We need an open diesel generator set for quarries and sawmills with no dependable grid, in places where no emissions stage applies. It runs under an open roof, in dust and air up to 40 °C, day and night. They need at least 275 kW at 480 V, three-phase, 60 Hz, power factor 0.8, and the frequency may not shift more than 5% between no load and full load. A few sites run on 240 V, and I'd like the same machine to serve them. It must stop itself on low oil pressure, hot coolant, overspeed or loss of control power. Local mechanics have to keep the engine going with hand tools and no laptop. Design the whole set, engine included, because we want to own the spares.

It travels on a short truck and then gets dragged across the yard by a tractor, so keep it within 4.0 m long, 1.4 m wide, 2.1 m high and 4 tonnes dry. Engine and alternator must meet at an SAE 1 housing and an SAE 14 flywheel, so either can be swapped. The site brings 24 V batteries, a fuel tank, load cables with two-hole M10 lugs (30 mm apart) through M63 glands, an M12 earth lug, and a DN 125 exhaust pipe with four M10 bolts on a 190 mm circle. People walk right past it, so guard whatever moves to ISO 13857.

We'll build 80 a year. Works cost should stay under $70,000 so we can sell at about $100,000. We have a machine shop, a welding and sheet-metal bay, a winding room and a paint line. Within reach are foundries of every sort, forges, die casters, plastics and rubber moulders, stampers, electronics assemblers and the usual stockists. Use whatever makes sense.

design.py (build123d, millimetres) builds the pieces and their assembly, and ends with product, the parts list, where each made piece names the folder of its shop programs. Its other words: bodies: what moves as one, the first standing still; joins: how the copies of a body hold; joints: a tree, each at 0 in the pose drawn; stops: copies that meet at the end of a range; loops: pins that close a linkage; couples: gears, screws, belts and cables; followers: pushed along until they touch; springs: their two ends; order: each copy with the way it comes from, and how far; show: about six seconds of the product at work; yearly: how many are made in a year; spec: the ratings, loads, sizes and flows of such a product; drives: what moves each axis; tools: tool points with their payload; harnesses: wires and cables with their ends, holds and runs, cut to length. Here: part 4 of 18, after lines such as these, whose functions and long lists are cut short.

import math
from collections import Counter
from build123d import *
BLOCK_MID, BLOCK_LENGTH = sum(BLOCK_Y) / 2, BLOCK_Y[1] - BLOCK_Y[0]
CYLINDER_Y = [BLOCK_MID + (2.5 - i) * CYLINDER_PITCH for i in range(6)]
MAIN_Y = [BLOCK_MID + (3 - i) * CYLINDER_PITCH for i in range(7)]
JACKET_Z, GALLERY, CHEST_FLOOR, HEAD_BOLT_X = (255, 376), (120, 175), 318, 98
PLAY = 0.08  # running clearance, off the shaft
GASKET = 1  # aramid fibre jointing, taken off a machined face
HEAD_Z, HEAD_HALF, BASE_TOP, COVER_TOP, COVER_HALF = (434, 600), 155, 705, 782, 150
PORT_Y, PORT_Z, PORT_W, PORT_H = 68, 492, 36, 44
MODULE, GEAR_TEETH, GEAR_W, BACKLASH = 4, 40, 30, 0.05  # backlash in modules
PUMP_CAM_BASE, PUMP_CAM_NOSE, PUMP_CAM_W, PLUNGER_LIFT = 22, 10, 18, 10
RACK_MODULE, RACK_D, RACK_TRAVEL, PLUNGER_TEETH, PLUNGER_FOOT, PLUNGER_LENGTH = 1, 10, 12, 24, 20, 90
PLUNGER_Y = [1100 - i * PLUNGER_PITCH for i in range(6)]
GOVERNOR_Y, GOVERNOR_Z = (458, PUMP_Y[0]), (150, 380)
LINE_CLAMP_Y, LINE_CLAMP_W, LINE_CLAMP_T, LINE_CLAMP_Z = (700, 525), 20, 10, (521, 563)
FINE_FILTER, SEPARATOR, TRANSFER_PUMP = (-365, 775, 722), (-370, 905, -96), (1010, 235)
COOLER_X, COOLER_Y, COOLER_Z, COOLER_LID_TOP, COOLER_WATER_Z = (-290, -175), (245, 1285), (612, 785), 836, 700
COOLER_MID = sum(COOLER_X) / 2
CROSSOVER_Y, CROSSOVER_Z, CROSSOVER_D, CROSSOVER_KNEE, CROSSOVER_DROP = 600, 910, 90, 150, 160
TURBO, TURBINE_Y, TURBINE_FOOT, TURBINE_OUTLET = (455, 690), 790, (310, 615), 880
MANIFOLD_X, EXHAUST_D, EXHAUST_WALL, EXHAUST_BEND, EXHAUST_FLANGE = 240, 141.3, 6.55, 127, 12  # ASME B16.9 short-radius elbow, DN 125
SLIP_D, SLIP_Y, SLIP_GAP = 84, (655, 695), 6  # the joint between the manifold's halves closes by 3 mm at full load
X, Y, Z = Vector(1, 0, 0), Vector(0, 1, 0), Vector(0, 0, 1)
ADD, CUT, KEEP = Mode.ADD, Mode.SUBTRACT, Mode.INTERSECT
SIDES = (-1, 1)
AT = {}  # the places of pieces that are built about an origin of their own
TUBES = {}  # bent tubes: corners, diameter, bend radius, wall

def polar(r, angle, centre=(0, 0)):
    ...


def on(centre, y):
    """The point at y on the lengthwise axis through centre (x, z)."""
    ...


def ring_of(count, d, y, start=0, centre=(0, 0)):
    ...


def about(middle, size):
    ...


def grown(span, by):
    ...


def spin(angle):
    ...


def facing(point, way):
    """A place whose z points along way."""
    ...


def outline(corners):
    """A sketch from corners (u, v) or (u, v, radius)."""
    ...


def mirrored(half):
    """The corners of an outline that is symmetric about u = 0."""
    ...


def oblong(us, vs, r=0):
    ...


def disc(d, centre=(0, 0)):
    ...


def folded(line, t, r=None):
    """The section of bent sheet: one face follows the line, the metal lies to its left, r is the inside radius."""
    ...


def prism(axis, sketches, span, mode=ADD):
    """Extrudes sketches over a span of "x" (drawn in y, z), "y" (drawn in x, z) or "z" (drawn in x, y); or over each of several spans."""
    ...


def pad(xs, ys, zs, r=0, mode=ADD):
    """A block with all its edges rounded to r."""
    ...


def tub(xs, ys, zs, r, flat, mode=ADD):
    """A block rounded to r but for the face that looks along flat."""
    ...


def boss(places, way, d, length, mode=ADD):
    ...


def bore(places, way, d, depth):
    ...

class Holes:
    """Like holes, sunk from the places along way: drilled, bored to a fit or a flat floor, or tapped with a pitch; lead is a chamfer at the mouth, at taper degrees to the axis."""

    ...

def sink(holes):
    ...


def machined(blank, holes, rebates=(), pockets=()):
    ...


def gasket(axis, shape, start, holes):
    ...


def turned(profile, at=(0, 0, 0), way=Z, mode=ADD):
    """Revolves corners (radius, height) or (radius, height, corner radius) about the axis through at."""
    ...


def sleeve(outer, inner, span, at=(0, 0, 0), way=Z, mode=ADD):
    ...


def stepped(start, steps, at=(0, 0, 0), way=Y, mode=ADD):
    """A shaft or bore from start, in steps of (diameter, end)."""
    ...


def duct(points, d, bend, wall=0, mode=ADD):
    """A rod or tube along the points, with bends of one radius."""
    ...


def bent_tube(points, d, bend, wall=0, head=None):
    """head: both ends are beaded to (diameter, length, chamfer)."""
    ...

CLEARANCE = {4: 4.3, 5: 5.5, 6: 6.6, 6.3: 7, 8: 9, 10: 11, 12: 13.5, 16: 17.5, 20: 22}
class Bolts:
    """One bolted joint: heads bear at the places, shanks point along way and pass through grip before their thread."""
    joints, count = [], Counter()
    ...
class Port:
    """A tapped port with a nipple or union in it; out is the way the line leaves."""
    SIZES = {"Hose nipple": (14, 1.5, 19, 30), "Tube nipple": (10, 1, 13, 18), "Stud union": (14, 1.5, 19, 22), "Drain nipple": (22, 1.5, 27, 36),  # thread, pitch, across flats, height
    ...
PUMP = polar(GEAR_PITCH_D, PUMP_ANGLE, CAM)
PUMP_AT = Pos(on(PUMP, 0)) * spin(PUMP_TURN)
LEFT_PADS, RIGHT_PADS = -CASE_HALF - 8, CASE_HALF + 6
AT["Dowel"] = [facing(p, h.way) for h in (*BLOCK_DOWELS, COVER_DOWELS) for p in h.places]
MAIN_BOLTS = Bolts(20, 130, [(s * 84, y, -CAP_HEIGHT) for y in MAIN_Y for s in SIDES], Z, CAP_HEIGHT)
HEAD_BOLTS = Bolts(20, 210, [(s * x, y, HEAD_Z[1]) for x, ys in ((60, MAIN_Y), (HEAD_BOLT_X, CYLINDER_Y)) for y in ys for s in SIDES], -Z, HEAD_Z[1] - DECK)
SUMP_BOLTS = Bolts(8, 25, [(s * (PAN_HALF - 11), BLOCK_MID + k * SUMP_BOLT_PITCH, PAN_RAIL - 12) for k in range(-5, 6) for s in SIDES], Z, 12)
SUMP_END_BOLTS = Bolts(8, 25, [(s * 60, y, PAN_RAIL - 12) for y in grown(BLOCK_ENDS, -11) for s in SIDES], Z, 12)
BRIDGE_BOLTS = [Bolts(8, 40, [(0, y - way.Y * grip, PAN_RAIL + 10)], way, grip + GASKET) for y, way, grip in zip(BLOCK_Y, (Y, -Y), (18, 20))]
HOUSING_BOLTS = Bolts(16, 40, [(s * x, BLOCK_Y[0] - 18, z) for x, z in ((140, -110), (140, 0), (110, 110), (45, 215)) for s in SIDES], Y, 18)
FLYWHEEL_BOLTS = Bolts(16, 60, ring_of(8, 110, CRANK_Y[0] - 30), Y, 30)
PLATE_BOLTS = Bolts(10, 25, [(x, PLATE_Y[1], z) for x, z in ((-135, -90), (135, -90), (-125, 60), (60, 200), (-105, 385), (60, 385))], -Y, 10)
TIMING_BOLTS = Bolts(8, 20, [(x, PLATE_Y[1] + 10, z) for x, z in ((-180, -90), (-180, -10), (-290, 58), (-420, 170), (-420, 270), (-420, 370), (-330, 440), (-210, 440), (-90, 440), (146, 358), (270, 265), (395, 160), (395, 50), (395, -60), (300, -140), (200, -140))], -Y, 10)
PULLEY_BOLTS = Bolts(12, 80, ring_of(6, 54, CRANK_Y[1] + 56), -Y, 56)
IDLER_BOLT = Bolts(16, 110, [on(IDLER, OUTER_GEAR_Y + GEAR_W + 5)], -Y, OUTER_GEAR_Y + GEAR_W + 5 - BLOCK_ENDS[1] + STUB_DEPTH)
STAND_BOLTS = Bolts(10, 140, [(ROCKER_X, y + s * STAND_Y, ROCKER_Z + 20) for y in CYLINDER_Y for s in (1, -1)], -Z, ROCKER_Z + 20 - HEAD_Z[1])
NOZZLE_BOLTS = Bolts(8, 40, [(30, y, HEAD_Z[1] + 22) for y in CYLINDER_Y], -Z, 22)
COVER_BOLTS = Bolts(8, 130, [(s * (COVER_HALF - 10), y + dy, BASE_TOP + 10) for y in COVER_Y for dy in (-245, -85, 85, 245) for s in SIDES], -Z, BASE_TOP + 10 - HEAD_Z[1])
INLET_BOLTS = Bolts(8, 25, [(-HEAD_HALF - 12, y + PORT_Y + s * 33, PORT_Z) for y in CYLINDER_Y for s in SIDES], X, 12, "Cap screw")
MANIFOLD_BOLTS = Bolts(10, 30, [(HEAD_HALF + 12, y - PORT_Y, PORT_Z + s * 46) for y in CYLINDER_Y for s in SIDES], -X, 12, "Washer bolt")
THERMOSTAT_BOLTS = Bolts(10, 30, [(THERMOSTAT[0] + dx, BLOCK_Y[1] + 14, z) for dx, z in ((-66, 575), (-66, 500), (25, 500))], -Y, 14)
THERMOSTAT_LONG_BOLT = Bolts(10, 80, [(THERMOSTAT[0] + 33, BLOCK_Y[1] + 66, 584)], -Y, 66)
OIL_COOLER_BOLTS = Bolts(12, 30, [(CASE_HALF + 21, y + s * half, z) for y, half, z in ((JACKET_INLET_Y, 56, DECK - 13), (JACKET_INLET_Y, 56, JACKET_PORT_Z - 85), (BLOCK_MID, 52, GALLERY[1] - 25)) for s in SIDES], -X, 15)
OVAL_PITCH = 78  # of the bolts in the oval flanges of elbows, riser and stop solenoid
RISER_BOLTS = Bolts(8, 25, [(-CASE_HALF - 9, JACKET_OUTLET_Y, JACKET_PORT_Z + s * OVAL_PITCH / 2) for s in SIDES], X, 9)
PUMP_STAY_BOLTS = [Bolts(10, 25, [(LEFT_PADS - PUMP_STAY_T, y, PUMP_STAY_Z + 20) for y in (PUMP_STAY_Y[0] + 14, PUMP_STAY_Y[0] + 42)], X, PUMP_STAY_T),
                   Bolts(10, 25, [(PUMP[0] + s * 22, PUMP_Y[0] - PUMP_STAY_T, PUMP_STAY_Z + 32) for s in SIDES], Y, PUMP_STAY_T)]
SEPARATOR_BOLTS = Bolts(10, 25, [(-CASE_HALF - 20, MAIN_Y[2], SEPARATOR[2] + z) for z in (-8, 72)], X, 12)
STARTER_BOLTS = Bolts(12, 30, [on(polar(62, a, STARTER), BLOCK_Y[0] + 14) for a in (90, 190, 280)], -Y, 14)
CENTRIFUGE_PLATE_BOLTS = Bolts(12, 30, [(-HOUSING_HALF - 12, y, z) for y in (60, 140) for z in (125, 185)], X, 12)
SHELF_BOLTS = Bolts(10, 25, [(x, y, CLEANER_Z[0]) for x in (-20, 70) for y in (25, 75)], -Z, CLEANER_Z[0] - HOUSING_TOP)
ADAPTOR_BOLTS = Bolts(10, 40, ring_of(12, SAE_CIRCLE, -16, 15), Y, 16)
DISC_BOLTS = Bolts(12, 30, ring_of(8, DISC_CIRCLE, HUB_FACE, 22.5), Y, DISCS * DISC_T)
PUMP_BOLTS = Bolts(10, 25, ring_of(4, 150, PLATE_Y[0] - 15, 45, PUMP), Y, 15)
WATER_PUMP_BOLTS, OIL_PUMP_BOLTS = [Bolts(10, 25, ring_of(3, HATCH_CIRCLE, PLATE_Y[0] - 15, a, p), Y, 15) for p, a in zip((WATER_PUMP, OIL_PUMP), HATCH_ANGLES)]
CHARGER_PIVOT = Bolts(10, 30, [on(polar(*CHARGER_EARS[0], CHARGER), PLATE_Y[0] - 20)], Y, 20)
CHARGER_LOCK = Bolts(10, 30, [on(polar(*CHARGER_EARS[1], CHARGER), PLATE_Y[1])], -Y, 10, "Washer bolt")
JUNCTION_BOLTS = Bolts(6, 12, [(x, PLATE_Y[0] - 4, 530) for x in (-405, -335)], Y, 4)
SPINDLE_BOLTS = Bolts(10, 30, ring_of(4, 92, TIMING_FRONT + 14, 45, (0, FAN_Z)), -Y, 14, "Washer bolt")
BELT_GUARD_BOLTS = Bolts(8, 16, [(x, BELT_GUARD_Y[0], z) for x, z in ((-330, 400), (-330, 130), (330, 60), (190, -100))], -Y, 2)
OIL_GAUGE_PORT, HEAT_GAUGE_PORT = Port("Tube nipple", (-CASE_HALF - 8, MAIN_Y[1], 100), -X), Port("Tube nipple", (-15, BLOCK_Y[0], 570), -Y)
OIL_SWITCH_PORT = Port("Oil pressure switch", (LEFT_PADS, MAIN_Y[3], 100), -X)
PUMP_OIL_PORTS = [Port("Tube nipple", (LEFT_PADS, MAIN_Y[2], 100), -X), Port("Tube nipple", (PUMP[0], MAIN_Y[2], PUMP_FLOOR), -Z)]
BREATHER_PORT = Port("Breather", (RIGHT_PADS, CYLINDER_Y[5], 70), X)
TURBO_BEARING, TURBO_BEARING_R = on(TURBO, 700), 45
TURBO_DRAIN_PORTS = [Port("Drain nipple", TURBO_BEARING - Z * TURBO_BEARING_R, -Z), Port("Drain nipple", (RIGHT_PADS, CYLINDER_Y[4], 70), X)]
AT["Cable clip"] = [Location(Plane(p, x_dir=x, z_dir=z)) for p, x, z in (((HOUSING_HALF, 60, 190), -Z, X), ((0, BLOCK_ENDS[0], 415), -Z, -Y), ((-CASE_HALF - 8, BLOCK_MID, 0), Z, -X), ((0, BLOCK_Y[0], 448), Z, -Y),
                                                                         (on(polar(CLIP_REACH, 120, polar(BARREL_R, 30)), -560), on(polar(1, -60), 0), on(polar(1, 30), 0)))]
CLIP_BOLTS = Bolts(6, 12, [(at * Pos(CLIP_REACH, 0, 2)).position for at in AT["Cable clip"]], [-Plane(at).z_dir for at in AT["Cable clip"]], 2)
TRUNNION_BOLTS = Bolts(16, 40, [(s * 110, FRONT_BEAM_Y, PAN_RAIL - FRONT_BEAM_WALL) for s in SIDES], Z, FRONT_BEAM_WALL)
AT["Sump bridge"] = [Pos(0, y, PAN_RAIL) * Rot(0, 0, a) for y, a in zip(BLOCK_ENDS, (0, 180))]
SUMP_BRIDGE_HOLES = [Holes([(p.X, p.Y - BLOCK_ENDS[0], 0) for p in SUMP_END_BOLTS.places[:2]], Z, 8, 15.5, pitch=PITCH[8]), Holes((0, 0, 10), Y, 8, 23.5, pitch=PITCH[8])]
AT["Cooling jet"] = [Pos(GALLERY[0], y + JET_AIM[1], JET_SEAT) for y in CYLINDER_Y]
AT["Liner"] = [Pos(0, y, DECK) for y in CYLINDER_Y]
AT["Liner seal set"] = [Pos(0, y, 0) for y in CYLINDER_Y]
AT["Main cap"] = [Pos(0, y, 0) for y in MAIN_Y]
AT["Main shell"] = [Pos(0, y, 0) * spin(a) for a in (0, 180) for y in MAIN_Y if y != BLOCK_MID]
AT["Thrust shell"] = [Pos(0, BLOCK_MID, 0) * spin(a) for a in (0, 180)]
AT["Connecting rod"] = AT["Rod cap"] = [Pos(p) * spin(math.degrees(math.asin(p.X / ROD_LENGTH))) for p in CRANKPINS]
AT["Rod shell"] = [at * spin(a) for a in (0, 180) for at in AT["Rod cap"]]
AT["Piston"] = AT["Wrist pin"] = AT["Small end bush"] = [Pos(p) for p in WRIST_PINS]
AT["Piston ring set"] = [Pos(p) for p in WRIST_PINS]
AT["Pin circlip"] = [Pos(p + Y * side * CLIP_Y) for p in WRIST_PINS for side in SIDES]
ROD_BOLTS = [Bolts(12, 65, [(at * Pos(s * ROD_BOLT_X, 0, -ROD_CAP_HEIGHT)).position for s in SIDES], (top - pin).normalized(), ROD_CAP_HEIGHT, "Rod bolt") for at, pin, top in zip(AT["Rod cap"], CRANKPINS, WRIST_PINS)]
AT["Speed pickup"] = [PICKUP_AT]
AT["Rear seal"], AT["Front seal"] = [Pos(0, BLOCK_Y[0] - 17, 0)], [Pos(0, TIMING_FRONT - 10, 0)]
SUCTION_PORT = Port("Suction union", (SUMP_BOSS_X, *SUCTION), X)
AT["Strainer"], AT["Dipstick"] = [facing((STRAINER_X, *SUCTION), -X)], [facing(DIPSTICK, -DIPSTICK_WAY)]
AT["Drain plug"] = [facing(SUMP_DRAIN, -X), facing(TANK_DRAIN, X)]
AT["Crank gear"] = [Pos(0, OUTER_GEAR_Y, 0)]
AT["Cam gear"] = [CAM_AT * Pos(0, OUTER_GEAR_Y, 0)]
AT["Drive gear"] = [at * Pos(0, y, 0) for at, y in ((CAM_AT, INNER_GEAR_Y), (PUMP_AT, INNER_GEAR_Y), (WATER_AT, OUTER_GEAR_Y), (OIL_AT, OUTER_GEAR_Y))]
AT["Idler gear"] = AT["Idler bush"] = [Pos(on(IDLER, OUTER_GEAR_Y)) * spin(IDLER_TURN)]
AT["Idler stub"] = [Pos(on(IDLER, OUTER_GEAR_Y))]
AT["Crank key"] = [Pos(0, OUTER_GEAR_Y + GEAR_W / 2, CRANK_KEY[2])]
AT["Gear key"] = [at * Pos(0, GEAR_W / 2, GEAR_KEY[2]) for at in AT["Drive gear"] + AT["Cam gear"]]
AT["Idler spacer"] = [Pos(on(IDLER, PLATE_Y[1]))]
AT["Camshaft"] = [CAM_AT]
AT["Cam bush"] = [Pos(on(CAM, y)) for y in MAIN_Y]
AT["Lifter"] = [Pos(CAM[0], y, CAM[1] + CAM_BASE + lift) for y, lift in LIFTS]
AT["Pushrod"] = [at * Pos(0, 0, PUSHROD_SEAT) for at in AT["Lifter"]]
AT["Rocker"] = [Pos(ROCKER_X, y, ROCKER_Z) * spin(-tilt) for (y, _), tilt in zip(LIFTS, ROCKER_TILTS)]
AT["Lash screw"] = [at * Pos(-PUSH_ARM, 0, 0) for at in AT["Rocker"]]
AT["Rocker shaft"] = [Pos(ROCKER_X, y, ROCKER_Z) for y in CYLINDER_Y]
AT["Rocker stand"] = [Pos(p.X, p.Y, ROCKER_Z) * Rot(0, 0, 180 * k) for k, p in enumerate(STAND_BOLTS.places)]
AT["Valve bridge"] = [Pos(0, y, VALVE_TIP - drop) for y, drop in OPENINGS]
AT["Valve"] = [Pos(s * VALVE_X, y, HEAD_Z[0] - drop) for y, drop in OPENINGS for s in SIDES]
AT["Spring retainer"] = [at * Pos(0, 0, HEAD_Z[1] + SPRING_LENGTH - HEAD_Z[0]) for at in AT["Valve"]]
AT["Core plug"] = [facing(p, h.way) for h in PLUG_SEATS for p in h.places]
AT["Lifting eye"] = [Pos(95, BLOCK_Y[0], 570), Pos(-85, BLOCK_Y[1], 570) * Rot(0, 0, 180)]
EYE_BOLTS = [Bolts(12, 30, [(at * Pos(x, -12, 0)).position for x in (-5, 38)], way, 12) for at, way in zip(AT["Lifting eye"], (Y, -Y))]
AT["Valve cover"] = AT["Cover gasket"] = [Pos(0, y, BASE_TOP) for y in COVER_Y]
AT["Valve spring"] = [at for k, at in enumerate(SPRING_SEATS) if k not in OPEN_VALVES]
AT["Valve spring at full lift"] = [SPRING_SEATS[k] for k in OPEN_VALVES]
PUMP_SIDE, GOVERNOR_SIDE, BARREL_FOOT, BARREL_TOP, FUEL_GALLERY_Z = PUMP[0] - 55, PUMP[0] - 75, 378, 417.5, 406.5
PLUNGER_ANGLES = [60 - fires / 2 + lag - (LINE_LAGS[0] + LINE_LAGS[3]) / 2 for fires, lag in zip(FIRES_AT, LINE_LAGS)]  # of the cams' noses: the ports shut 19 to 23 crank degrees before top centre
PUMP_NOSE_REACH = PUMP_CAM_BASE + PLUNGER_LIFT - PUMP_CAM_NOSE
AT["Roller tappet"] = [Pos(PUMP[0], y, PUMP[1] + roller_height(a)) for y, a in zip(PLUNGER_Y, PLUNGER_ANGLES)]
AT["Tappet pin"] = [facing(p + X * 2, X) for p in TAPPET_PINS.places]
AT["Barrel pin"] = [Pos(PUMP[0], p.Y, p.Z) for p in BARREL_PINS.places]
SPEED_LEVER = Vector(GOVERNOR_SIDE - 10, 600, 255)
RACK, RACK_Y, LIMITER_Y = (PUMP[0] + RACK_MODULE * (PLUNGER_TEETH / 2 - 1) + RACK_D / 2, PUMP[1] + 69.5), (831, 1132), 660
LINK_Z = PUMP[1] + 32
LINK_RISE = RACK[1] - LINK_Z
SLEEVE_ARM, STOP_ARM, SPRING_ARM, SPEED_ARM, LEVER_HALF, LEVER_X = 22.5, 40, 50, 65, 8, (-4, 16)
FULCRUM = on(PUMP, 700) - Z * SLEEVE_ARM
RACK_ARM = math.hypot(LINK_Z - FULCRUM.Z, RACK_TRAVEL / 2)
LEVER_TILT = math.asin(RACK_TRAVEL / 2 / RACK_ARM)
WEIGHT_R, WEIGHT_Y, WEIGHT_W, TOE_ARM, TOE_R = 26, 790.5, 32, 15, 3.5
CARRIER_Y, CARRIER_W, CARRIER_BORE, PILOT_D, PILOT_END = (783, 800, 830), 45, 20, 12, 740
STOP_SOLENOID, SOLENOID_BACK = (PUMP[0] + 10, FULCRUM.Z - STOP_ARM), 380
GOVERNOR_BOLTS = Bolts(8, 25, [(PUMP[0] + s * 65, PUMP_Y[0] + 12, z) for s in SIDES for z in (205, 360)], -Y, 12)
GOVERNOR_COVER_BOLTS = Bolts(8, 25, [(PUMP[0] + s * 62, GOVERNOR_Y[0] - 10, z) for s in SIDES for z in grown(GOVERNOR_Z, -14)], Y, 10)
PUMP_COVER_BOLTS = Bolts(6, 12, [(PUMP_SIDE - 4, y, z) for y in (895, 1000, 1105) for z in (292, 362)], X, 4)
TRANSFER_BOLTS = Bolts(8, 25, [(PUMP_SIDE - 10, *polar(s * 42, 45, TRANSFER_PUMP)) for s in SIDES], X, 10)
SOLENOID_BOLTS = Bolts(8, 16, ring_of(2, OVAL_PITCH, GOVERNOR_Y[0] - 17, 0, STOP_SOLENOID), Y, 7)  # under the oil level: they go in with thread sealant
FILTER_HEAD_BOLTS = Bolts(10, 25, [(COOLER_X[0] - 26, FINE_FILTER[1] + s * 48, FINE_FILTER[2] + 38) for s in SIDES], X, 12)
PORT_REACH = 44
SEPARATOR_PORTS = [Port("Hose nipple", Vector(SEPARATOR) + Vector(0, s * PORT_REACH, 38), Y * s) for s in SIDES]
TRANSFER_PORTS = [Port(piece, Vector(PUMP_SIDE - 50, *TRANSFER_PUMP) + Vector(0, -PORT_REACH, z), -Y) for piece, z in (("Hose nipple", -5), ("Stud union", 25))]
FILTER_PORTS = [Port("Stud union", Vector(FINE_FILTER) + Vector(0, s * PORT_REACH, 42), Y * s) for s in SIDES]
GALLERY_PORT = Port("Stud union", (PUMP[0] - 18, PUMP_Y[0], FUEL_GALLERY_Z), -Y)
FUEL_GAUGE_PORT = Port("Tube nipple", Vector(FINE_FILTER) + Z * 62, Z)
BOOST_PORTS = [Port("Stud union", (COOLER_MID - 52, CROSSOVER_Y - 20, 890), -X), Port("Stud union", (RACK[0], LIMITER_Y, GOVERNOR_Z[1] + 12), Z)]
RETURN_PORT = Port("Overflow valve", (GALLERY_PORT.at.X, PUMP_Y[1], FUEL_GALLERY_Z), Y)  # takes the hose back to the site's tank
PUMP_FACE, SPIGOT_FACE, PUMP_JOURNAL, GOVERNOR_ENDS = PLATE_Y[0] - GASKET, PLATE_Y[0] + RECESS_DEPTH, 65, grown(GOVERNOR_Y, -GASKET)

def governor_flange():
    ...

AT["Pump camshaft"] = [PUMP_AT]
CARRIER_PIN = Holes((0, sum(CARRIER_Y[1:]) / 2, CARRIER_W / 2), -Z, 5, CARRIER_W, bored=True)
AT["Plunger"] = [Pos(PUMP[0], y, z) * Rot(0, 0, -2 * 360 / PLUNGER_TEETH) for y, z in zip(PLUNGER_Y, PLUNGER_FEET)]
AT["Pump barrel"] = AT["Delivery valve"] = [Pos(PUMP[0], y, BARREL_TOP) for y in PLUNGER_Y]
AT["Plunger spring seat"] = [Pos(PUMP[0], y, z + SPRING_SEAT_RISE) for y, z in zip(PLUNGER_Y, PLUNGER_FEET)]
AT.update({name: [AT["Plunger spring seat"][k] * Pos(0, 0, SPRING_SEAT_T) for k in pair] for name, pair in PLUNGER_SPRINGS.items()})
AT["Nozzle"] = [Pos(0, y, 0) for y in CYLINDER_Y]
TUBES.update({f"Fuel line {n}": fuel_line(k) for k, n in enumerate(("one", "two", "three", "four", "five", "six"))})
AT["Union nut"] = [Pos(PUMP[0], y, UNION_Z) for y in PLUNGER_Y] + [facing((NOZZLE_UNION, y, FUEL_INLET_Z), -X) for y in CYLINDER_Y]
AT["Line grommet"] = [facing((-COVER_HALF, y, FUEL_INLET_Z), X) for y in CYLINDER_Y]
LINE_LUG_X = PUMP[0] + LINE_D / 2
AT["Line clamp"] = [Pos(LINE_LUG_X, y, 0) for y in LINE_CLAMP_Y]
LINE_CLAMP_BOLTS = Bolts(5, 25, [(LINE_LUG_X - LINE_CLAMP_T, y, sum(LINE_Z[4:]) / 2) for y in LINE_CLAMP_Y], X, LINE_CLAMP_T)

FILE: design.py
TUBE_D, TUBE_BEND, TUBE_LEAD = 8, 20, 40
TUBE_ENDS = {"Fuel feed line": (TRANSFER_PORTS[1], FILTER_PORTS[1]), "Fuel gallery line": (FILTER_PORTS[0], GALLERY_PORT), "Boost line": BOOST_PORTS}
AT["Tube nut"] = [facing(port.mouth, port.out) for ends in TUBE_ENDS.values() for port in ends]


def union_tube(piece, *corners):
    """Steel tube 8 x 1 that leaves each of its two unions straight."""
    first, last = TUBE_ENDS[piece]
    TUBES[piece] = [first.mouth, first.mouth + first.out * TUBE_LEAD, *corners, last.mouth + last.out * TUBE_LEAD, last.mouth], TUBE_D, TUBE_BEND, 1


FEED_FOOT, FEED_HEAD, GALLERY_HEAD, BOOST_HEAD = [port.mouth + port.out * TUBE_LEAD for port in (TRANSFER_PORTS[1], FILTER_PORTS[1], FILTER_PORTS[0], BOOST_PORTS[0])]
union_tube("Fuel feed line", FEED_FOOT + Z * 70, (FEED_HEAD.X, FEED_HEAD.Y, FEED_FOOT.Z + 140))
union_tube("Fuel gallery line", GALLERY_HEAD - Z * 110, *[(GALLERY_PORT.at.X, GALLERY_HEAD.Y, z) for z in (585, 450)])
union_tube("Boost line", *[(BOOST_HEAD.X, 225, z) for z in (815, 540)])


def make_fuel_feed_line():  # transfer pump to fine filter
    return bent_tube(*TUBES["Fuel feed line"])


def make_fuel_gallery_line():  # fine filter to injection pump
    return bent_tube(*TUBES["Fuel gallery line"])


def make_boost_line():  # aftercooler to the governor's fuel limiter
    return bent_tube(*TUBES["Boost line"])


def grommet(hole, wall, inner=0):
    with BuildPart() as ring:
        stepped(-2, [(hole + 4, 0), (hole, wall), (hole + 2, wall + 2)], way=Z)
        if inner:
            bore((0, 0, -2), Z, inner, wall + 4)
    return ring.part


def governor_mouths():
    """Toward the cover and toward the pump."""
    return oblong(about(PUMP[0], 108), grown(GOVERNOR_Z, -26), 20), oblong(about(PUMP[0], 98), (205, GOVERNOR_Z[1] - 15), 19)


def governor_housing_casting():
    x, (back, front), (low, top) = PUMP[0], GOVERNOR_ENDS, GOVERNOR_Z
    with BuildPart() as housing:
        prism("y", oblong(about(x, 150), GOVERNOR_Z, 14), [(back, back + 22), (715, 737)])
        prism("y", governor_flange(), (front - 22, front))
        prism("y", oblong(about(x, 136), (low + 6, top - 6), 22), (back, 730))
        prism("y", oblong(about(x, 112), (198, top - 8), 26), (730, front))
        tub(about(x, 90), (540, 690), (top - 10, top + 12), 8, -Z)
        boss([SPEED_LEVER, SPEED_LEVER + Z * LEVER_REACH], X, 36, 24)
        boss([(GOVERNOR_SIDE - 2, y, z) for y, z in ((545, 200), (670, 200), (670, 330))], X, 28, 14)
        prism("y", governor_mouths()[0], (back, back + 22), CUT)
        prism("y", oblong(about(x, 122), (low + 13, LIMITER_SEAT), 15), (back + 22, 720), CUT)
        prism("y", governor_mouths()[1], (720, front), CUT)
        boss(FULCRUM + X * (LEVER_X[0] - 1), -X, 22, 60)
        boss(FULCRUM + X * 48, X, 28, FULCRUM_END - 48)
    return housing.part


LIMITER_SEAT, FULCRUM_END, FULCRUM_D, FULCRUM_SEAT = GOVERNOR_Z[1] - 13, 72, 8, 14
SEAL_LEAD, SEAL_TAPER = 0.7, 18  # lead-in for the speed shaft's O-ring, ISO 3601-2


def governor_housing_holes():
    boost = BOOST_PORTS[1]
    return [Holes(SPEED_LEVER, X, 12, 26, bored=True, lead=SEAL_LEAD, taper=SEAL_TAPER), Holes(FULCRUM + X * FULCRUM_END, -X, FULCRUM_SEAT, 26, bored=True), Holes(FULCRUM + X * LEVER_X[0], -X, FULCRUM_D, 20, bored=True),
            Holes(boost.at, -Z, boost.d, boost.at.Z - LIMITER_SEAT + 1, pitch=boost.pitch), *GOVERNOR_BOLTS.tapped(), *GOVERNOR_COVER_BOLTS.tapped(), *LEVER_BOLT.tapped()]


def make_governor_housing():
    return machined(governor_housing_casting(), governor_housing_holes())


def make_governor_gasket():
    return gasket("y", governor_flange() - governor_mouths()[1], GOVERNOR_ENDS[1], GOVERNOR_BOLTS.cleared())


def make_governor_cover_gasket():
    return gasket("y", oblong(about(PUMP[0], 150), GOVERNOR_Z, 14) - governor_mouths()[0], GOVERNOR_Y[0], GOVERNOR_COVER_BOLTS.cleared())


SLEEVE_LENGTH, SLEEVE_NOSE, STOP_ROD_D = 79, 5, 8
SLEEVE_FACE = FULCRUM.Y + (LEVER_HALF + SLEEVE_NOSE - SLEEVE_ARM * math.sin(LEVER_TILT)) / math.cos(LEVER_TILT) + SLEEVE_LENGTH - SLEEVE_NOSE
STOP_TIP = FULCRUM.Y - (LEVER_HALF + STOP_ROD_D / 2 - STOP_ARM * math.sin(LEVER_TILT)) / math.cos(LEVER_TILT) + STOP_ROD_D / 2
SLEEVE_TRAVEL, STOP_TRAVEL = 2 * SLEEVE_ARM * math.tan(LEVER_TILT), 2 * STOP_ARM * math.tan(LEVER_TILT)
WEIGHT_SWING = math.degrees(math.asin((WEIGHT_Y - TOE_R - SLEEVE_FACE) / TOE_ARM))
WEIGHT_PINS = Holes([(s * WEIGHT_R, WEIGHT_Y, CARRIER_W / 2) for s in (1, -1)], -Z, 5, CARRIER_W, bored=True)
SLEEVE_HOLES = [Holes((0, 0, 0), -Y, PILOT_D, 54, bored=True), Holes((0, -52, 10), -Z, 3, 6)]
AT["Weight carrier"] = [PUMP_AT]
AT["Governor pin"] = [PUMP_AT * facing(p, -Z) for p in WEIGHT_PINS.places + CARRIER_PIN.places]
AT["Flyweight"] = [PUMP_AT * spin(a) * Pos(WEIGHT_R, WEIGHT_Y, 0) * Rot(0, 0, WEIGHT_SWING) for a in (0, 180)]
AT["Governor sleeve"] = [Pos(on(PUMP, SLEEVE_FACE))]
AT["Governor lever"], AT["Fulcrum pin"] = [Pos(FULCRUM) * Rot(math.degrees(LEVER_TILT), 0, 0)], [Pos(FULCRUM)]
AT["Fuel rack"] = [Pos(on(RACK, 0))]


def make_weight_carrier():
    ears, back, front = CARRIER_Y
    with BuildPart() as carrier:
        prism("z", outline(mirrored([(19, back, 6.5), (19, ears, 2), (33, ears, 2), (33, back + 5, 4), (17, front, 4)])), about(0, CARRIER_W))
        pad((-40, 40), (ears, back), about(0, WEIGHT_W + 0.4), mode=CUT)
        bore((0, back, 0), Y, CARRIER_BORE, front - back)
        sink([WEIGHT_PINS, CARRIER_PIN])
    return carrier.part


def make_dowel(d, length):
    with BuildPart() as dowel:
        boss((0, 0, 0), Z, d, length)
        chamfer(dowel.edges().filter_by(GeomType.CIRCLE), d / 10)
    return dowel.part


WEIGHT_EYE = Holes((0, 0, WEIGHT_W / 2), -Z, WEIGHT_PINS.d + 0.03, WEIGHT_W, bored=True)


def make_flyweight():  # at 900 rpm the pair presses the sleeve with 88 N closed and 118 N open
    relief, toe, inner = math.radians(25), -TOE_ARM - TOE_R, -6
    heel = -TOE_R / math.tan(math.pi / 4 - relief / 2)
    with BuildPart() as weight:
        prism("z", outline([(toe, 6, 3), (toe, heel, TOE_R), (inner, heel + (inner - toe) * math.tan(relief), 4.2), (inner, -40, 2), (10, -40, 2), (10, -12, 4), (6, 6, 5)]), about(0, WEIGHT_W))
        sink([WEIGHT_EYE])
    return weight.part


def make_governor_sleeve():  # it turns with the weights, and its ball end bears on the lever
    tip = -SLEEVE_LENGTH
    with BuildPart() as riser:
        turned([(0, 0), (15, 0), (15, -5), (10, -5), (10, tip + 16), (SLEEVE_NOSE, tip + 11), (SLEEVE_NOSE, tip, SLEEVE_NOSE), (0, tip)], way=Y)
        sink(SLEEVE_HOLES)
    return riser.part


EYE_D, EYE_T, LEVER_TAIL, ARM_TAIL, LINK_PIN_D, LINK_T = 4, 4, -45, -34, 4, 3
NEEDLE_BUSH_D, NEEDLE_BUSH_W = 12, 10  # the lever rocks on two needle bushes HK 0810, so that the weights' thrust does not hold it
AT["Needle bush"] = [Pos(FULCRUM + X * (LEVER_X[0] + k * NEEDLE_BUSH_W)) for k in range(2)]
LEVER_HOLES = [Holes((LEVER_X[1], 0, 0), -X, NEEDLE_BUSH_D, LEVER_X[1] - LEVER_X[0], bored=True), Holes((LEVER_X[0] + EYE_T, 0, -SPRING_ARM), -X, EYE_D, EYE_T),
               Holes((LEVER_X[1], 0, RACK_ARM), -X, LINK_PIN_D, LEVER_X[1] - LEVER_X[0], bored=True)]


def make_governor_lever():
    with BuildPart() as lever:
        prism("x", outline(mirrored([(4, -SPRING_ARM - 6, 4), (LEVER_HALF, LEVER_TAIL, 6), (LEVER_HALF, 32, 6), (5, RACK_ARM + 5, 4.5)])), LEVER_X)
        pad((LEVER_X[0] + EYE_T, LEVER_X[1]), (-10, 10), (-60, LEVER_TAIL), mode=CUT)
        sink(LEVER_HOLES)
    return lever.part


def make_fulcrum_pin():
    r, seat, tip, shoulder = FULCRUM_D / 2 - 0.025, FULCRUM_SEAT / 2 + 0.025, LEVER_X[0] - 16, LEVER_X[1] + 0.2
    with BuildPart() as pin:
        turned([(0, tip), (r - 0.8, tip), (r, tip + 1.5), (r, shoulder), (seat - 0.5, shoulder), (seat - 0.5, 48), (seat, 50), (seat, FULCRUM_END), (0, FULCRUM_END)], way=X)
    return pin.part


LINK_LENGTH, RACK_FLAT = 144, (RACK_Y[0], RACK_Y[0] + 15)
RACK_EYE = Holes((0, FULCRUM.Y - RACK_TRAVEL / 2 + LINK_LENGTH, 0), -X, LINK_PIN_D - 0.03, RACK_D / 2, bored=True)
LINK_EYES = [Holes((0.1, y, z), X, d, LINK_T, bored=True) for y, z, d in ((0, 0, LINK_PIN_D + 1), (LINK_LENGTH, LINK_RISE, LINK_PIN_D + 0.03))]
AT["Rack link"] = AT["Link pin"] = [Pos(RACK[0], FULCRUM.Y - RACK_TRAVEL / 2, LINK_Z)]
AT["Cross pin"] = [facing(on(RACK, RACK_EYE.places[0].Y) + X * (10.5 - RACK_D / 2), -X)]
LIMITER_NOTCH, LIMITER_FLOOR, LIMITER_LIFT = (LIMITER_Y - 11, LIMITER_Y + 5), 1.3, 4
RACK_GAPS = [PLUNGER_Y[5] + k * math.pi * RACK_MODULE for k in range(-7, 69)]


def make_fuel_rack():  # forward is more fuel
    slope, line = math.tan(math.radians(20)), RACK_MODULE - RACK_D / 2
    gap = outline([(line + h * RACK_MODULE, s * RACK_MODULE * (math.pi / 4 + BACKLASH / 2 - h * slope)) for h, s in ((-1.1, -1), (1.25, -1), (1.25, 1), (-1.1, 1))])
    with BuildPart() as rack:
        boss((0, RACK_Y[0], 0), Y, RACK_D - PLAY, RACK_Y[1] - RACK_Y[0])
        prism("z", [Pos(0, y) * gap for y in RACK_GAPS], about(0, RACK_D), CUT)
        pad((0, RACK_D), RACK_FLAT, about(0, RACK_D), mode=CUT)
        sink([RACK_EYE])
    return rack.part


def rack_link_blank():  # it arches over the flyweights; the limiter's pin stands in the notch of its tail
    back, front = [y - AT["Rack link"][0].position.Y for y in LIMITER_NOTCH]
    end, arch, eye = LINK_LENGTH + 6, (16, 28), about(LINK_RISE, 12)
    shape = outline([(back - 8, -6, 2), (12, -6, 10), (40, arch[0], 10), (end - 50, arch[0], 10), (end - 24, eye[0], 10), (end, eye[0], 5), (end, eye[1], 5), (end - 27, eye[1], 10), (end - 53, arch[1], 10), (36, arch[1], 20), (6, 5, 10),
                     (front, 5), (front, LIMITER_FLOOR), (back, LIMITER_FLOOR), (back, 5), (back - 8, 5, 2)])
    with BuildPart() as link:
        prism("x", shape, (0.1, 0.1 + LINK_T))
    return link.part


def make_rack_link():
    return machined(rack_link_blank(), LINK_EYES)


def make_link_pin():
    with BuildPart() as pin:
        stepped(-10, [(LINK_PIN_D + 0.03, 0), (LINK_PIN_D + 0.95, LINK_T + 0.2), (9, LINK_T + 2.2)], way=X)
        chamfer(pin.edges().sort_by(Axis.X)[0], 0.5)
    return pin.part


AT["Fuel limiter"] = AT["Limiter pin"] = [Pos(RACK[0], LIMITER_Y, LIMITER_SEAT)]
DIAPHRAGM_R, DIAPHRAGM_Z = 24, (-15, -13)


def make_fuel_limiter():  # boost passes down its wall and under the diaphragm, and lifts the pin; until then the rack opens two thirds at most
    r, rest, roof = DIAPHRAGM_R, DIAPHRAGM_Z[0], DIAPHRAGM_Z[1] + LIMITER_LIFT
    with BuildPart() as limiter:
        turned([(0, 10), (7, 10), (7, 0), (r + 5, 0), (r + 5, -21, 2), (8, -21), (8, -50), (0, -50)])
        stepped(-50, [(6.1, rest - 3), (2 * r - 4, rest), (2 * r, roof), (r, -4)], way=Z, mode=CUT)
        bore((0, 0, 10), -Z, 4, 13)
        bore([(0, 0, -2), (0, 0, rest - 1.6)], X, 1.8, r + 2.5)
        bore((r + 2.5, 0, -1), -Z, 2.4, 1.8 - rest)
        bore((0, 0, roof + 2.5), -X, 2, r + 6)  # vents the spring's side
    return limiter.part


def make_limiter_pin():
    with BuildPart() as pin:
        stepped(LINK_Z + LIMITER_FLOOR + 1 - LIMITER_SEAT, [(6, DIAPHRAGM_Z[0]), (2 * DIAPHRAGM_R - 0.1, DIAPHRAGM_Z[1])], way=Z)
    return pin.part


ARM_HUB_D, ARM_X = 24, (LEVER_X[0], 10)
ARM_PIN = Holes((sum(ARM_X) / 2, -ARM_HUB_D / 2, 0), Y, 4, ARM_HUB_D, bored=True)
ARM_HOLES = [Holes((ARM_X[1], 0, 0), -X, 12, ARM_X[1] - ARM_X[0], bored=True), Holes((ARM_X[0] + EYE_T, 0, -SPEED_ARM), -X, EYE_D, EYE_T)]
AT["Speed arm"] = [Pos(PUMP[0], SPEED_LEVER.Y, SPEED_LEVER.Z)]
AT["Cross pin"] += [AT["Speed arm"][0] * facing(ARM_PIN.places[0], Y)]
SPRING_EYES = [(AT[piece][0] * Pos(LEVER_X[0] + EYE_T / 2, 0, -arm)).position for piece, arm in (("Speed arm", SPEED_ARM), ("Governor lever", SPRING_ARM))]
AT["Governor spring"] = [Location(Plane(SPRING_EYES[0], x_dir=X, z_dir=SPRING_EYES[1] - SPRING_EYES[0]))]


def make_speed_arm():
    with BuildSketch() as shape:
        add(outline(mirrored([(5, -SPEED_ARM - 5, 4.5), (8, 0)])))
        add(disc(ARM_HUB_D))
        fillet(shape.vertices().filter_by_position(Axis.Y, -12, -5), 6)
    with BuildPart() as arm:
        prism("x", shape.sketch, ARM_X)
        pad((ARM_X[0] + EYE_T, ARM_X[1]), (-10, 10), (-80, ARM_TAIL), mode=CUT)
        sink([*ARM_HOLES, ARM_PIN])
    return arm.part


def make_governor_spring():
    r, wire, hook, length = 5.8, 1.4, 22, (SPRING_EYES[1] - SPRING_EYES[0]).length
    with BuildPart() as spring:
        sleeve(2 * r + wire + 0.2, 2 * r - wire - 0.2, (hook, length - hook))
        for tip, way in ((0.9, 1), (length - 0.9, -1)):
            duct([(r, 0, tip + (hook + 1) * way), (r, 0, tip), (-r, 0, tip), (-r, 0, tip + 8 * way)], wire, r - 0.1)
    return spring.part


def governor_cover_blank():
    with BuildPart() as cover:
        prism("y", oblong(about(PUMP[0], 150), GOVERNOR_Z, 14) - disc(16, STOP_SOLENOID), (GOVERNOR_Y[0] - 10, GOVERNOR_Y[0]))
        GOVERNOR_COVER_BOLTS.clear()
    return cover.part


def make_governor_cover():
    return machined(governor_cover_blank(), SOLENOID_BOLTS.tapped())


LEVER_REACH, LEVER_SWING = 70, (-3, 20)  # the ends of its slot are high idle, 1,950 rpm, and low idle, 1,200 rpm
LEVER_BOLT = Bolts(8, 20, [SPEED_LEVER + Vector(-6, 0, LEVER_REACH)], X, 6)
AT["Speed lever"] = AT["Speed shaft"] = [Pos(SPEED_LEVER)]
SPEED_GROOVE_D, SPEED_GROOVE = 9, about(12, 2.5)
SPEED_SHAFT_PIN = Holes(AT["Cross pin"][1].position - SPEED_LEVER + Y * 5, Y, ARM_PIN.d, 14, bored=True)
AT["Speed shaft seal"] = [facing(SPEED_LEVER + X * (sum(SPEED_GROOVE) / 2), X)]


def make_speed_lever():  # a bolt through its slot locks the speed setting
    with BuildPart() as lever:
        prism("x", outline(mirrored([(16, -16, 12), (16, 35, 20), (38, LEVER_REACH - 8, 10), (34, LEVER_REACH + 14, 10), (9, LEVER_REACH + 16, 6), (9, LEVER_REACH + 50, 8)])) - disc(12), (-6, 0))
        slot = Edge.make_three_point_arc(*[polar(LEVER_REACH, 90 - a) for a in (LEVER_SWING[1], 0, LEVER_SWING[0])])
        prism("x", Face(Wire([slot]).offset_2d(4.2)), (-6, 0), CUT)
    return lever.part


def make_speed_shaft():
    with BuildPart() as shaft:
        stepped(-10, [(12 - PLAY, 100)], way=X)
        chamfer(shaft.edges().sort_by(Axis.X)[-1], 1)
        sleeve(12, SPEED_GROOVE_D, SPEED_GROOVE, way=X, mode=CUT)
        sink([SPEED_SHAFT_PIN])
    return shaft.part


def make_speed_shaft_seal():
    with BuildPart() as seal:
        Torus(SPEED_GROOVE_D / 2 + 0.9, 0.9)
    return seal.part


def make_stop_solenoid():
    face, axis = GOVERNOR_Y[0] - 10, on(STOP_SOLENOID, 0)
    with BuildPart() as solenoid:
        stepped(SOLENOID_BACK, [(50, face - GASKET), (15, face + 110)], axis)
        prism("y", Pos(*STOP_SOLENOID) * Rot(0, 0, 90) * elbow_flange(), (face - SOLENOID_BOLTS.grip, face - GASKET))
        stepped(face - 50 - STOP_TRAVEL, [(20.1, face - 10), (STOP_ROD_D + 0.1, face + 110)], axis, mode=CUT)
        SOLENOID_BOLTS.clear()
    return solenoid.part


def make_stop_rod():  # without current its spring pushes the governor lever to no fuel
    face, r = GOVERNOR_Y[0] - 10, STOP_ROD_D / 2
    with BuildPart() as rod:
        turned([(0, face - 50), (10, face - 50), (10, face - 10), (r, face - 10), (r, STOP_TIP, r), (0, STOP_TIP)], on(STOP_SOLENOID, 0), Y)
    return rod.part


TRANSFER_REACH, TRANSFER_DROP, TRANSFER_SWING = 45, PUMP_CAM_BASE + PLUNGER_LIFT / 2 + 5, 6.8  # from the lever's pivot to the camshaft
TRANSFER_CAM = polar(PUMP_NOSE_REACH, PLUNGER_ANGLES[2], (TRANSFER_REACH, TRANSFER_DROP))
TRANSFER_TILT = math.degrees(math.atan2(*TRANSFER_CAM[::-1]) - math.asin((PUMP_CAM_NOSE + 5) / math.hypot(*TRANSFER_CAM)))
AT["Transfer lever"] = [Pos(PUMP[0] - TRANSFER_REACH, TRANSFER_PUMP[0] + 3.5, PUMP[1] - TRANSFER_DROP) * spin(TRANSFER_TILT)]


def make_transfer_lever():  # its spring holds it up against the third cam
    with BuildPart() as lever:
        prism("y", outline([(-5, -5, 4), (10, -5), (70, 1, 1), (70, 5), (-5, 5, 4)]) - disc(5.1), (-3.5, 3.5))
    return lever.part


def make_transfer_pump():
    y, z = TRANSFER_PUMP
    with BuildPart() as pump:
        prism("x", Pos(y, z) * Rot(0, 0, 45) * oblong((-54, 54), (-14, 14), 13), (PUMP_SIDE - 10, PUMP_SIDE))
        turned([(0, -20), (14.9, -20), (14.9, 0), (30, 0), (30, 72, 8), (16, 72), (16, 84, 3), (0, 84)], (PUMP_SIDE, y, z), -X)
        boss([port.at for port in TRANSFER_PORTS], Y, 26, PORT_REACH - 4)
        stepped(0, [(26, 75), (8, 88), (32, 100)], (PUMP_SIDE - 50, y, z), Z)
        pivot = AT["Transfer lever"][0].position
        pad((PUMP_SIDE + 3, PUMP_SIDE + 20), about(pivot.Y, 7.2), about(pivot.Z, 15), mode=CUT)
        boss(pivot - Y * 4, Y, 5, 8)
        TRANSFER_BOLTS.clear()
        for port in TRANSFER_PORTS:
            port.tap(45)
    return pump.part


def filter_head_casting():
    x, y, z = FINE_FILTER
    with BuildPart() as head:
        turned([(0, 0), (48, 0), (48, 22, 4), (30, 30, 6), (28, 62, 8), (0, 62)], FINE_FILTER)
        pad((x, COOLER_X[0] - 14), about(y, 52), (z + 8, z + 52))
        prism("x", oblong(about(y, 124), (z + 8, z + 54), 10), (COOLER_X[0] - 26, COOLER_X[0] - 14))
        boss(FILTER_PORTS[0].at, Y, 26, 2 * PORT_REACH)
    return head.part


def filter_ways(seat, ports):
    """Fuel comes in at the second port, goes down beside the stud, and up through it to the first."""
    rise = ports[0].at.Z - seat[2] + 8
    return [Holes(seat, Z, 24, STUD_HALF + 3, pitch=1.5), Holes(seat, Z, 10, rise), Holes(Vector(seat) + Y * 22, Z, 7, rise), *ports[0].holes(PORT_REACH), *ports[1].holes(28)]


def filter_head_holes():
    return [*filter_ways(FINE_FILTER, FILTER_PORTS), FUEL_GAUGE_PORT.through(12), *FILTER_HEAD_BOLTS.cleared()]


def make_filter_head():
    return machined(filter_head_casting(), filter_head_holes())


def spin_on(d, length, stud):
    """A filter can that hangs from z = 0."""
    with BuildPart() as can:
        turned([(stud / 2, 0), (d / 2, 0), (d / 2, -10), (d / 2 - 1.5, -12), (d / 2 - 1.5, -length, 10), (0, -length), (0, -22), (stud / 2, -22)])
    return can.part


OIL_FILTER = (285, BLOCK_MID, 95)
AT["Fuel filter"], AT["Water separator"], AT["Oil filter"] = [Pos(*FINE_FILTER)], [Pos(*SEPARATOR)], [Pos(*OIL_FILTER)]
AT["Separator bowl"] = [Pos(*SEPARATOR) * Pos(0, 0, -232)]
AT["Filter stud"], AT["Oil filter stud"], STUD_HALF = AT["Fuel filter"] + AT["Water separator"], AT["Oil filter"], 14


def make_separator_bowl():
    with BuildPart() as bowl:
        turned([(0, 0), (39, 0), (39, -14), (36, -16), (34, -48, 12), (8, -48), (8, -60), (0, -60)])
    return bowl.part

def separator_head_casting():
    x, y, z = SEPARATOR
    with BuildPart() as head:
        turned([(0, 0), (41, 0), (41, 20, 4), (30, 26, 5), (28, 56, 8), (0, 56)], SEPARATOR)
        prism("x", oblong((y - 12, y + 24), (z + 14, z + 50), 8), (x, LEFT_PADS))
        prism("x", oblong(about(MAIN_Y[2], 50), (z - 22, z + 88), 12), (LEFT_PADS - 12, LEFT_PADS))
        boss(SEPARATOR_PORTS[0].at, Y, 26, 2 * PORT_REACH)
    return head.part


def separator_head_holes():
    return [*filter_ways(SEPARATOR, SEPARATOR_PORTS), *SEPARATOR_BOLTS.cleared()]


def make_separator_head():
    return machined(separator_head_casting(), separator_head_holes())


# ======================================================================== Air and exhaust

COOLER_RIBS, COOLER_RIB_PITCH = 18, 55
COOLER_LID_BOLTS = Bolts(8, 25, [(COOLER_MID + s * 61, COOLER_Y[0] + 25 + COOLER_RIB_PITCH * k, COOLER_Z[1] + 12) for k in range(0, COOLER_RIBS + 1, 2) for s in SIDES], -Z, 12)
ELBOW_REACH, ELBOW_LEG, WATER_D = 55, 95, 50
CONNECTOR_D, CONNECTOR_Y, CORE_END = 46, (-36, 15), 21  # the connectors' sockets, from the housing's end; how far the core's ends lie within it
CONNECTOR_DEPTH = (CONNECTOR_Y[1] - CONNECTOR_Y[0]) / 2 - 1  # of its sockets in water pump and oil cooler, which stand 2 apart
BEAD, BEAD_W = 1.5, 4  # beads keep the hoses on, against 1 kN of boost and 280 N of coolant pressure
AT["Water elbow"] = [Pos(COOLER_MID, COOLER_Y[1], COOLER_WATER_Z), Location(Plane((COOLER_MID, COOLER_Y[0], COOLER_WATER_Z), x_dir=-Z, z_dir=-X))]
ELBOW_BOLTS = [Bolts(8, 20, [(at * Pos(0, 10, s * OVAL_PITCH / 2)).position for s in SIDES], way, 10) for at, way in zip(AT["Water elbow"], (-Y, Y))]
GAUGE_PANEL_X, GAUGE_PANEL_T = COOLER_MID - 52, 6
GAUGE_BOLTS = Bolts(8, 20, [(GAUGE_PANEL_X - GAUGE_PANEL_T, y, 816) for y in (1040, 1215)], X, GAUGE_PANEL_T)
TURBINE_BOLTS = Bolts(10, 30, [(TURBINE_FOOT[0] + 14, TURBINE_Y + a * 58, TURBINE_FOOT[1] + b * 28) for a in SIDES for b in SIDES], -X, 14)
STACK_BOLTS = Bolts(10, 25, ring_of(4, 190, TURBINE_OUTLET + 12, 45, TURBO), -Y, 12)
DOWNHILL = Vector(1, 0, -1).normalized()
TURBO_FEED_PORTS = [Port("Hose nipple", (OIL_FILTER[0] + 44, OIL_FILTER[1], GALLERY[1]), X), Port("Hose nipple", TURBO_BEARING + on(polar(TURBO_BEARING_R, -30), 0), on(polar(1, -30), 0))]
CROSSOVER_END = Vector(CROSSOVER_KNEE + CROSSOVER_DROP, CROSSOVER_Y, CROSSOVER_Z - CROSSOVER_DROP)
CROSSOVER_START, INTAKE_JOINT, INTAKE_D, INTAKE_WALL = Vector(-20, CROSSOVER_Y, CROSSOVER_Z), on(TURBO, 490), 130, 2
HOSE_GAP = 5  # each pipe ends so far from the middle of its hose
INLET_Y, EXHAUST_Y = [[y + s * PORT_Y for y in CYLINDER_Y] for s in (1, -1)]
PORT_FACE, COOLER_RIM = HEAD_HALF + GASKET, COOLER_Z[1] - GASKET


CORE_W, CORE_RIM_T, CORE_RIM_R = 93, 6, 8


def core_rebate(play=0):
    """Milled in the housing's rim: the core hangs in it by its flange, clear of the cast walls, and the lid holds it down."""
    return oblong(about(COOLER_MID, 106 - 2 * play), grown(COOLER_Y, -13 - play), CORE_RIM_R)


def cooler_flange():
    return oblong(about(COOLER_MID, 140), COOLER_Y, 10)


def inlet_flanges():
    return [oblong(about(y, 84), about(PORT_Z, 64), 14) for y in INLET_Y]


def exhaust_flanges():
    return [oblong(about(y, 58), about(PORT_Z, 120), 22) for y in EXHAUST_Y]


def port_gasket(flanges, places):
    """One strip for all six ports of a side."""
    return oblong((places[5], places[0]), about(PORT_Z, 16)) + flanges - [oblong(about(y, PORT_W + 1), about(PORT_Z, PORT_H + 1), 2) for y in places]


def aftercooler_housing_casting():
    (left, right), low, top, face = COOLER_X, COOLER_Z[0], COOLER_RIM, -PORT_FACE
    with BuildPart() as housing:
        prism("y", outline([(left, top), (left, low, 14), (right, low, 4), (right, top)]), COOLER_Y)
        prism("z", cooler_flange(), (top - 13, top))
        prism("y", outline([(left + 1, top - 13), (left - 7, top - 13), (left - 5, top - 90), (left + 1, top - 115)]), [about(COOLER_Y[0] + 25 + COOLER_RIB_PITCH * (k + 0.5), 14) for k in range(COOLER_RIBS)])
        prism("x", oblong(about(FINE_FILTER[1], 130), (FINE_FILTER[2] + 8, top), 8), (left - 14, left))
        prism("x", disc(52, (530, top - 42)), (left - 8, left + 1))  # blind boss among the ribs
        prism("y", folded([(face - 6, PORT_Z + 30), (right, PORT_Z + 30), (right, low + 6)], PORT_H + 16, 3), [about(y, PORT_W + 16) for y in INLET_Y])
        prism("x", inlet_flanges(), (-HEAD_HALF - 12, face))
        prism("y", outline([(LINE_LUG_X, LINE_CLAMP_Z[0]), (LINE_LUG_X + 19, LINE_CLAMP_Z[0], 4), (LINE_LUG_X + 31, low + 1), (LINE_LUG_X, low + 1)]), [about(y, 14) for y in LINE_CLAMP_Y])
        tub((left + 8, right - 8), grown(COOLER_Y, -18), (low + 8, top), 7, Z, CUT)
        prism("y", folded([(face, PORT_Z + PORT_H / 2), (right - 8, PORT_Z + PORT_H / 2), (right - 8, low + 16)], PORT_H, 11), [about(y, PORT_W) for y in INLET_Y], CUT)
    return housing.part


def aftercooler_housing_holes():
    return [*[Holes((COOLER_MID, y, COOLER_WATER_Z), way, CONNECTOR_D + 2, 19, bored=True) for y, way in zip(COOLER_Y, (Y, -Y))], *INLET_BOLTS.cleared(),
            *[h for joint in (COOLER_LID_BOLTS, FILTER_HEAD_BOLTS, LINE_CLAMP_BOLTS, *ELBOW_BOLTS) for h in joint.tapped()]]


def make_aftercooler_housing():
    casting = aftercooler_housing_casting()
    with BuildPart() as housing:
        add(casting)
        prism("z", core_rebate(), (COOLER_Z[1] - CORE_RIM_T, COOLER_Z[1]), CUT)
        sink(aftercooler_housing_holes())
    return housing.part


def make_inlet_gasket():
    return gasket("x", port_gasket(inlet_flanges(), INLET_Y), -PORT_FACE, INLET_BOLTS.cleared())


def make_aftercooler_gasket():
    return gasket("z", cooler_flange() - core_rebate(), COOLER_RIM, COOLER_LID_BOLTS.cleared())


def make_aftercooler_core():
    ends = grown(COOLER_Y, -CORE_END)
    with BuildPart() as core:
        tub(about(COOLER_MID, CORE_W), ends, (COOLER_Z[0] + 40, COOLER_Z[1]), 8, Z)
        prism("z", core_rebate(0.2), (COOLER_Z[1] - CORE_RIM_T, COOLER_Z[1]))
        prism("z", [oblong(about(COOLER_MID + x, 7), (ends[0] + 40, ends[1] - 40)) for x in (-39, -28, -17, 17, 28, 39)], COOLER_Z, CUT)
        prism("y", oblong(about(COOLER_MID, 20), about(COOLER_WATER_Z, 34)), ends, CUT)
        sink([Holes((COOLER_MID, y, COOLER_WATER_Z), way, CONNECTOR_D, -CONNECTOR_Y[0] - CORE_END, lead=1.5) for y, way in zip(ends, (Y, -Y))])
    return core.part


def make_core_connector():  # its rubber beads seal in two sockets that may stand 0.5 out of line
    r, span = CONNECTOR_D / 2, grown(CONNECTOR_Y, -0.5)
    ends = [[(r - 4, y), (r - 0.5, y), (r - 0.5, y + 3 * way), (r + 0.8, y + 5 * way), (r + 0.8, y + 7 * way), (r - 0.5, y + 9 * way)] for y, way in zip(span, (1, -1))]
    with BuildPart() as connector:
        turned(ends[0] + ends[1][::-1], way=Y)
    return connector.part


def bead(mouth, inward, d=CROSSOVER_D):
    r = d / 2
    turned([(r - 1, 0), (r, 0), (r + BEAD, BEAD), (r + BEAD, BEAD_W), (r - 1, BEAD_W)], mouth, inward)


def aftercooler_lid_casting():
    (back, front), low, top, y = COOLER_Y, COOLER_Z[1], COOLER_LID_TOP, CROSSOVER_Y

    def hump(w):
        return outline([(back + w, low), (front - w, low), (front - w, top - w, 20 - w), (y + 480, top - w, 200), (y + 190 - w, top + 54 - w, 30), (y + 172 - w, top + 146 - w, 30 - w),
                        (y - 40 + w, top + 146 - w, 40 - w), (y - 75 + w, top + 60 - w, 40), (y - 270, top - w, 100), (back + w, top - w, 20 - w)])
    with BuildPart() as lid:
        prism("x", hump(0), about(COOLER_MID, 104))
        fillet([e for e in lid.edges() if abs(e.center().X - COOLER_MID) > 50 and e.center().Z > low + 1], 10)
        prism("z", cooler_flange(), (low, low + 12))
        turned([(0, HOSE_GAP), (CROSSOVER_D / 2, HOSE_GAP), (CROSSOVER_D / 2, 45), (52, 48), (56, 175), (0, 175)], CROSSOVER_START, -X)
        bead(CROSSOVER_START - X * HOSE_GAP, -X)
        prism("x", hump(8), about(COOLER_MID, 88), CUT)
        boss([p + X * (GAUGE_PANEL_T + 1) for p in GAUGE_BOLTS.places], X, 22, 22)
        stepped(0, [(CROSSOVER_D - 16, 56), (CROSSOVER_D - 6, 190)], CROSSOVER_START, -X, CUT)
    return lid.part


def aftercooler_lid_holes():
    return [*COOLER_LID_BOLTS.cleared(), *GAUGE_BOLTS.tapped(), BOOST_PORTS[0].through(8)]


def make_aftercooler_lid():
    return machined(aftercooler_lid_casting(), aftercooler_lid_holes())


TUBES["Crossover pipe"] = [CROSSOVER_START + X * HOSE_GAP, (CROSSOVER_KNEE, CROSSOVER_Y, CROSSOVER_Z), CROSSOVER_END - DOWNHILL * HOSE_GAP], CROSSOVER_D, 180, 3, (CROSSOVER_D + 2 * BEAD, BEAD_W, BEAD)


def make_crossover_pipe():
    return bent_tube(*TUBES["Crossover pipe"])


SLIP_RING_Y, SLIP_RING_D = about(SLIP_Y[1] - SLIP_GAP - 10, 3.2), SLIP_D - 6  # the groove of the sealing ring
MANIFOLD_SEAT_D = 28  # the washers bear on pads that are milled flush with the flanges


def manifold_runners(ports, wall, mode):
    prism("x", [oblong(about(y, PORT_W + 2 * wall), about(PORT_Z, PORT_H + 2 * wall), 6 + wall) for y in ports], (PORT_FACE, MANIFOLD_X), mode)


def manifold_bolt_holes(first):
    """The middle flange of each half locates it; the outer two slide 1 mm under their washers as it grows."""
    return [Holes([p + X for p in MANIFOLD_BOLTS.places[2 * k:2 * k + 2]], -X, d, MANIFOLD_BOLTS.grip + 2) for k, d in enumerate((13.5, CLEARANCE[10], 13.5), first)]
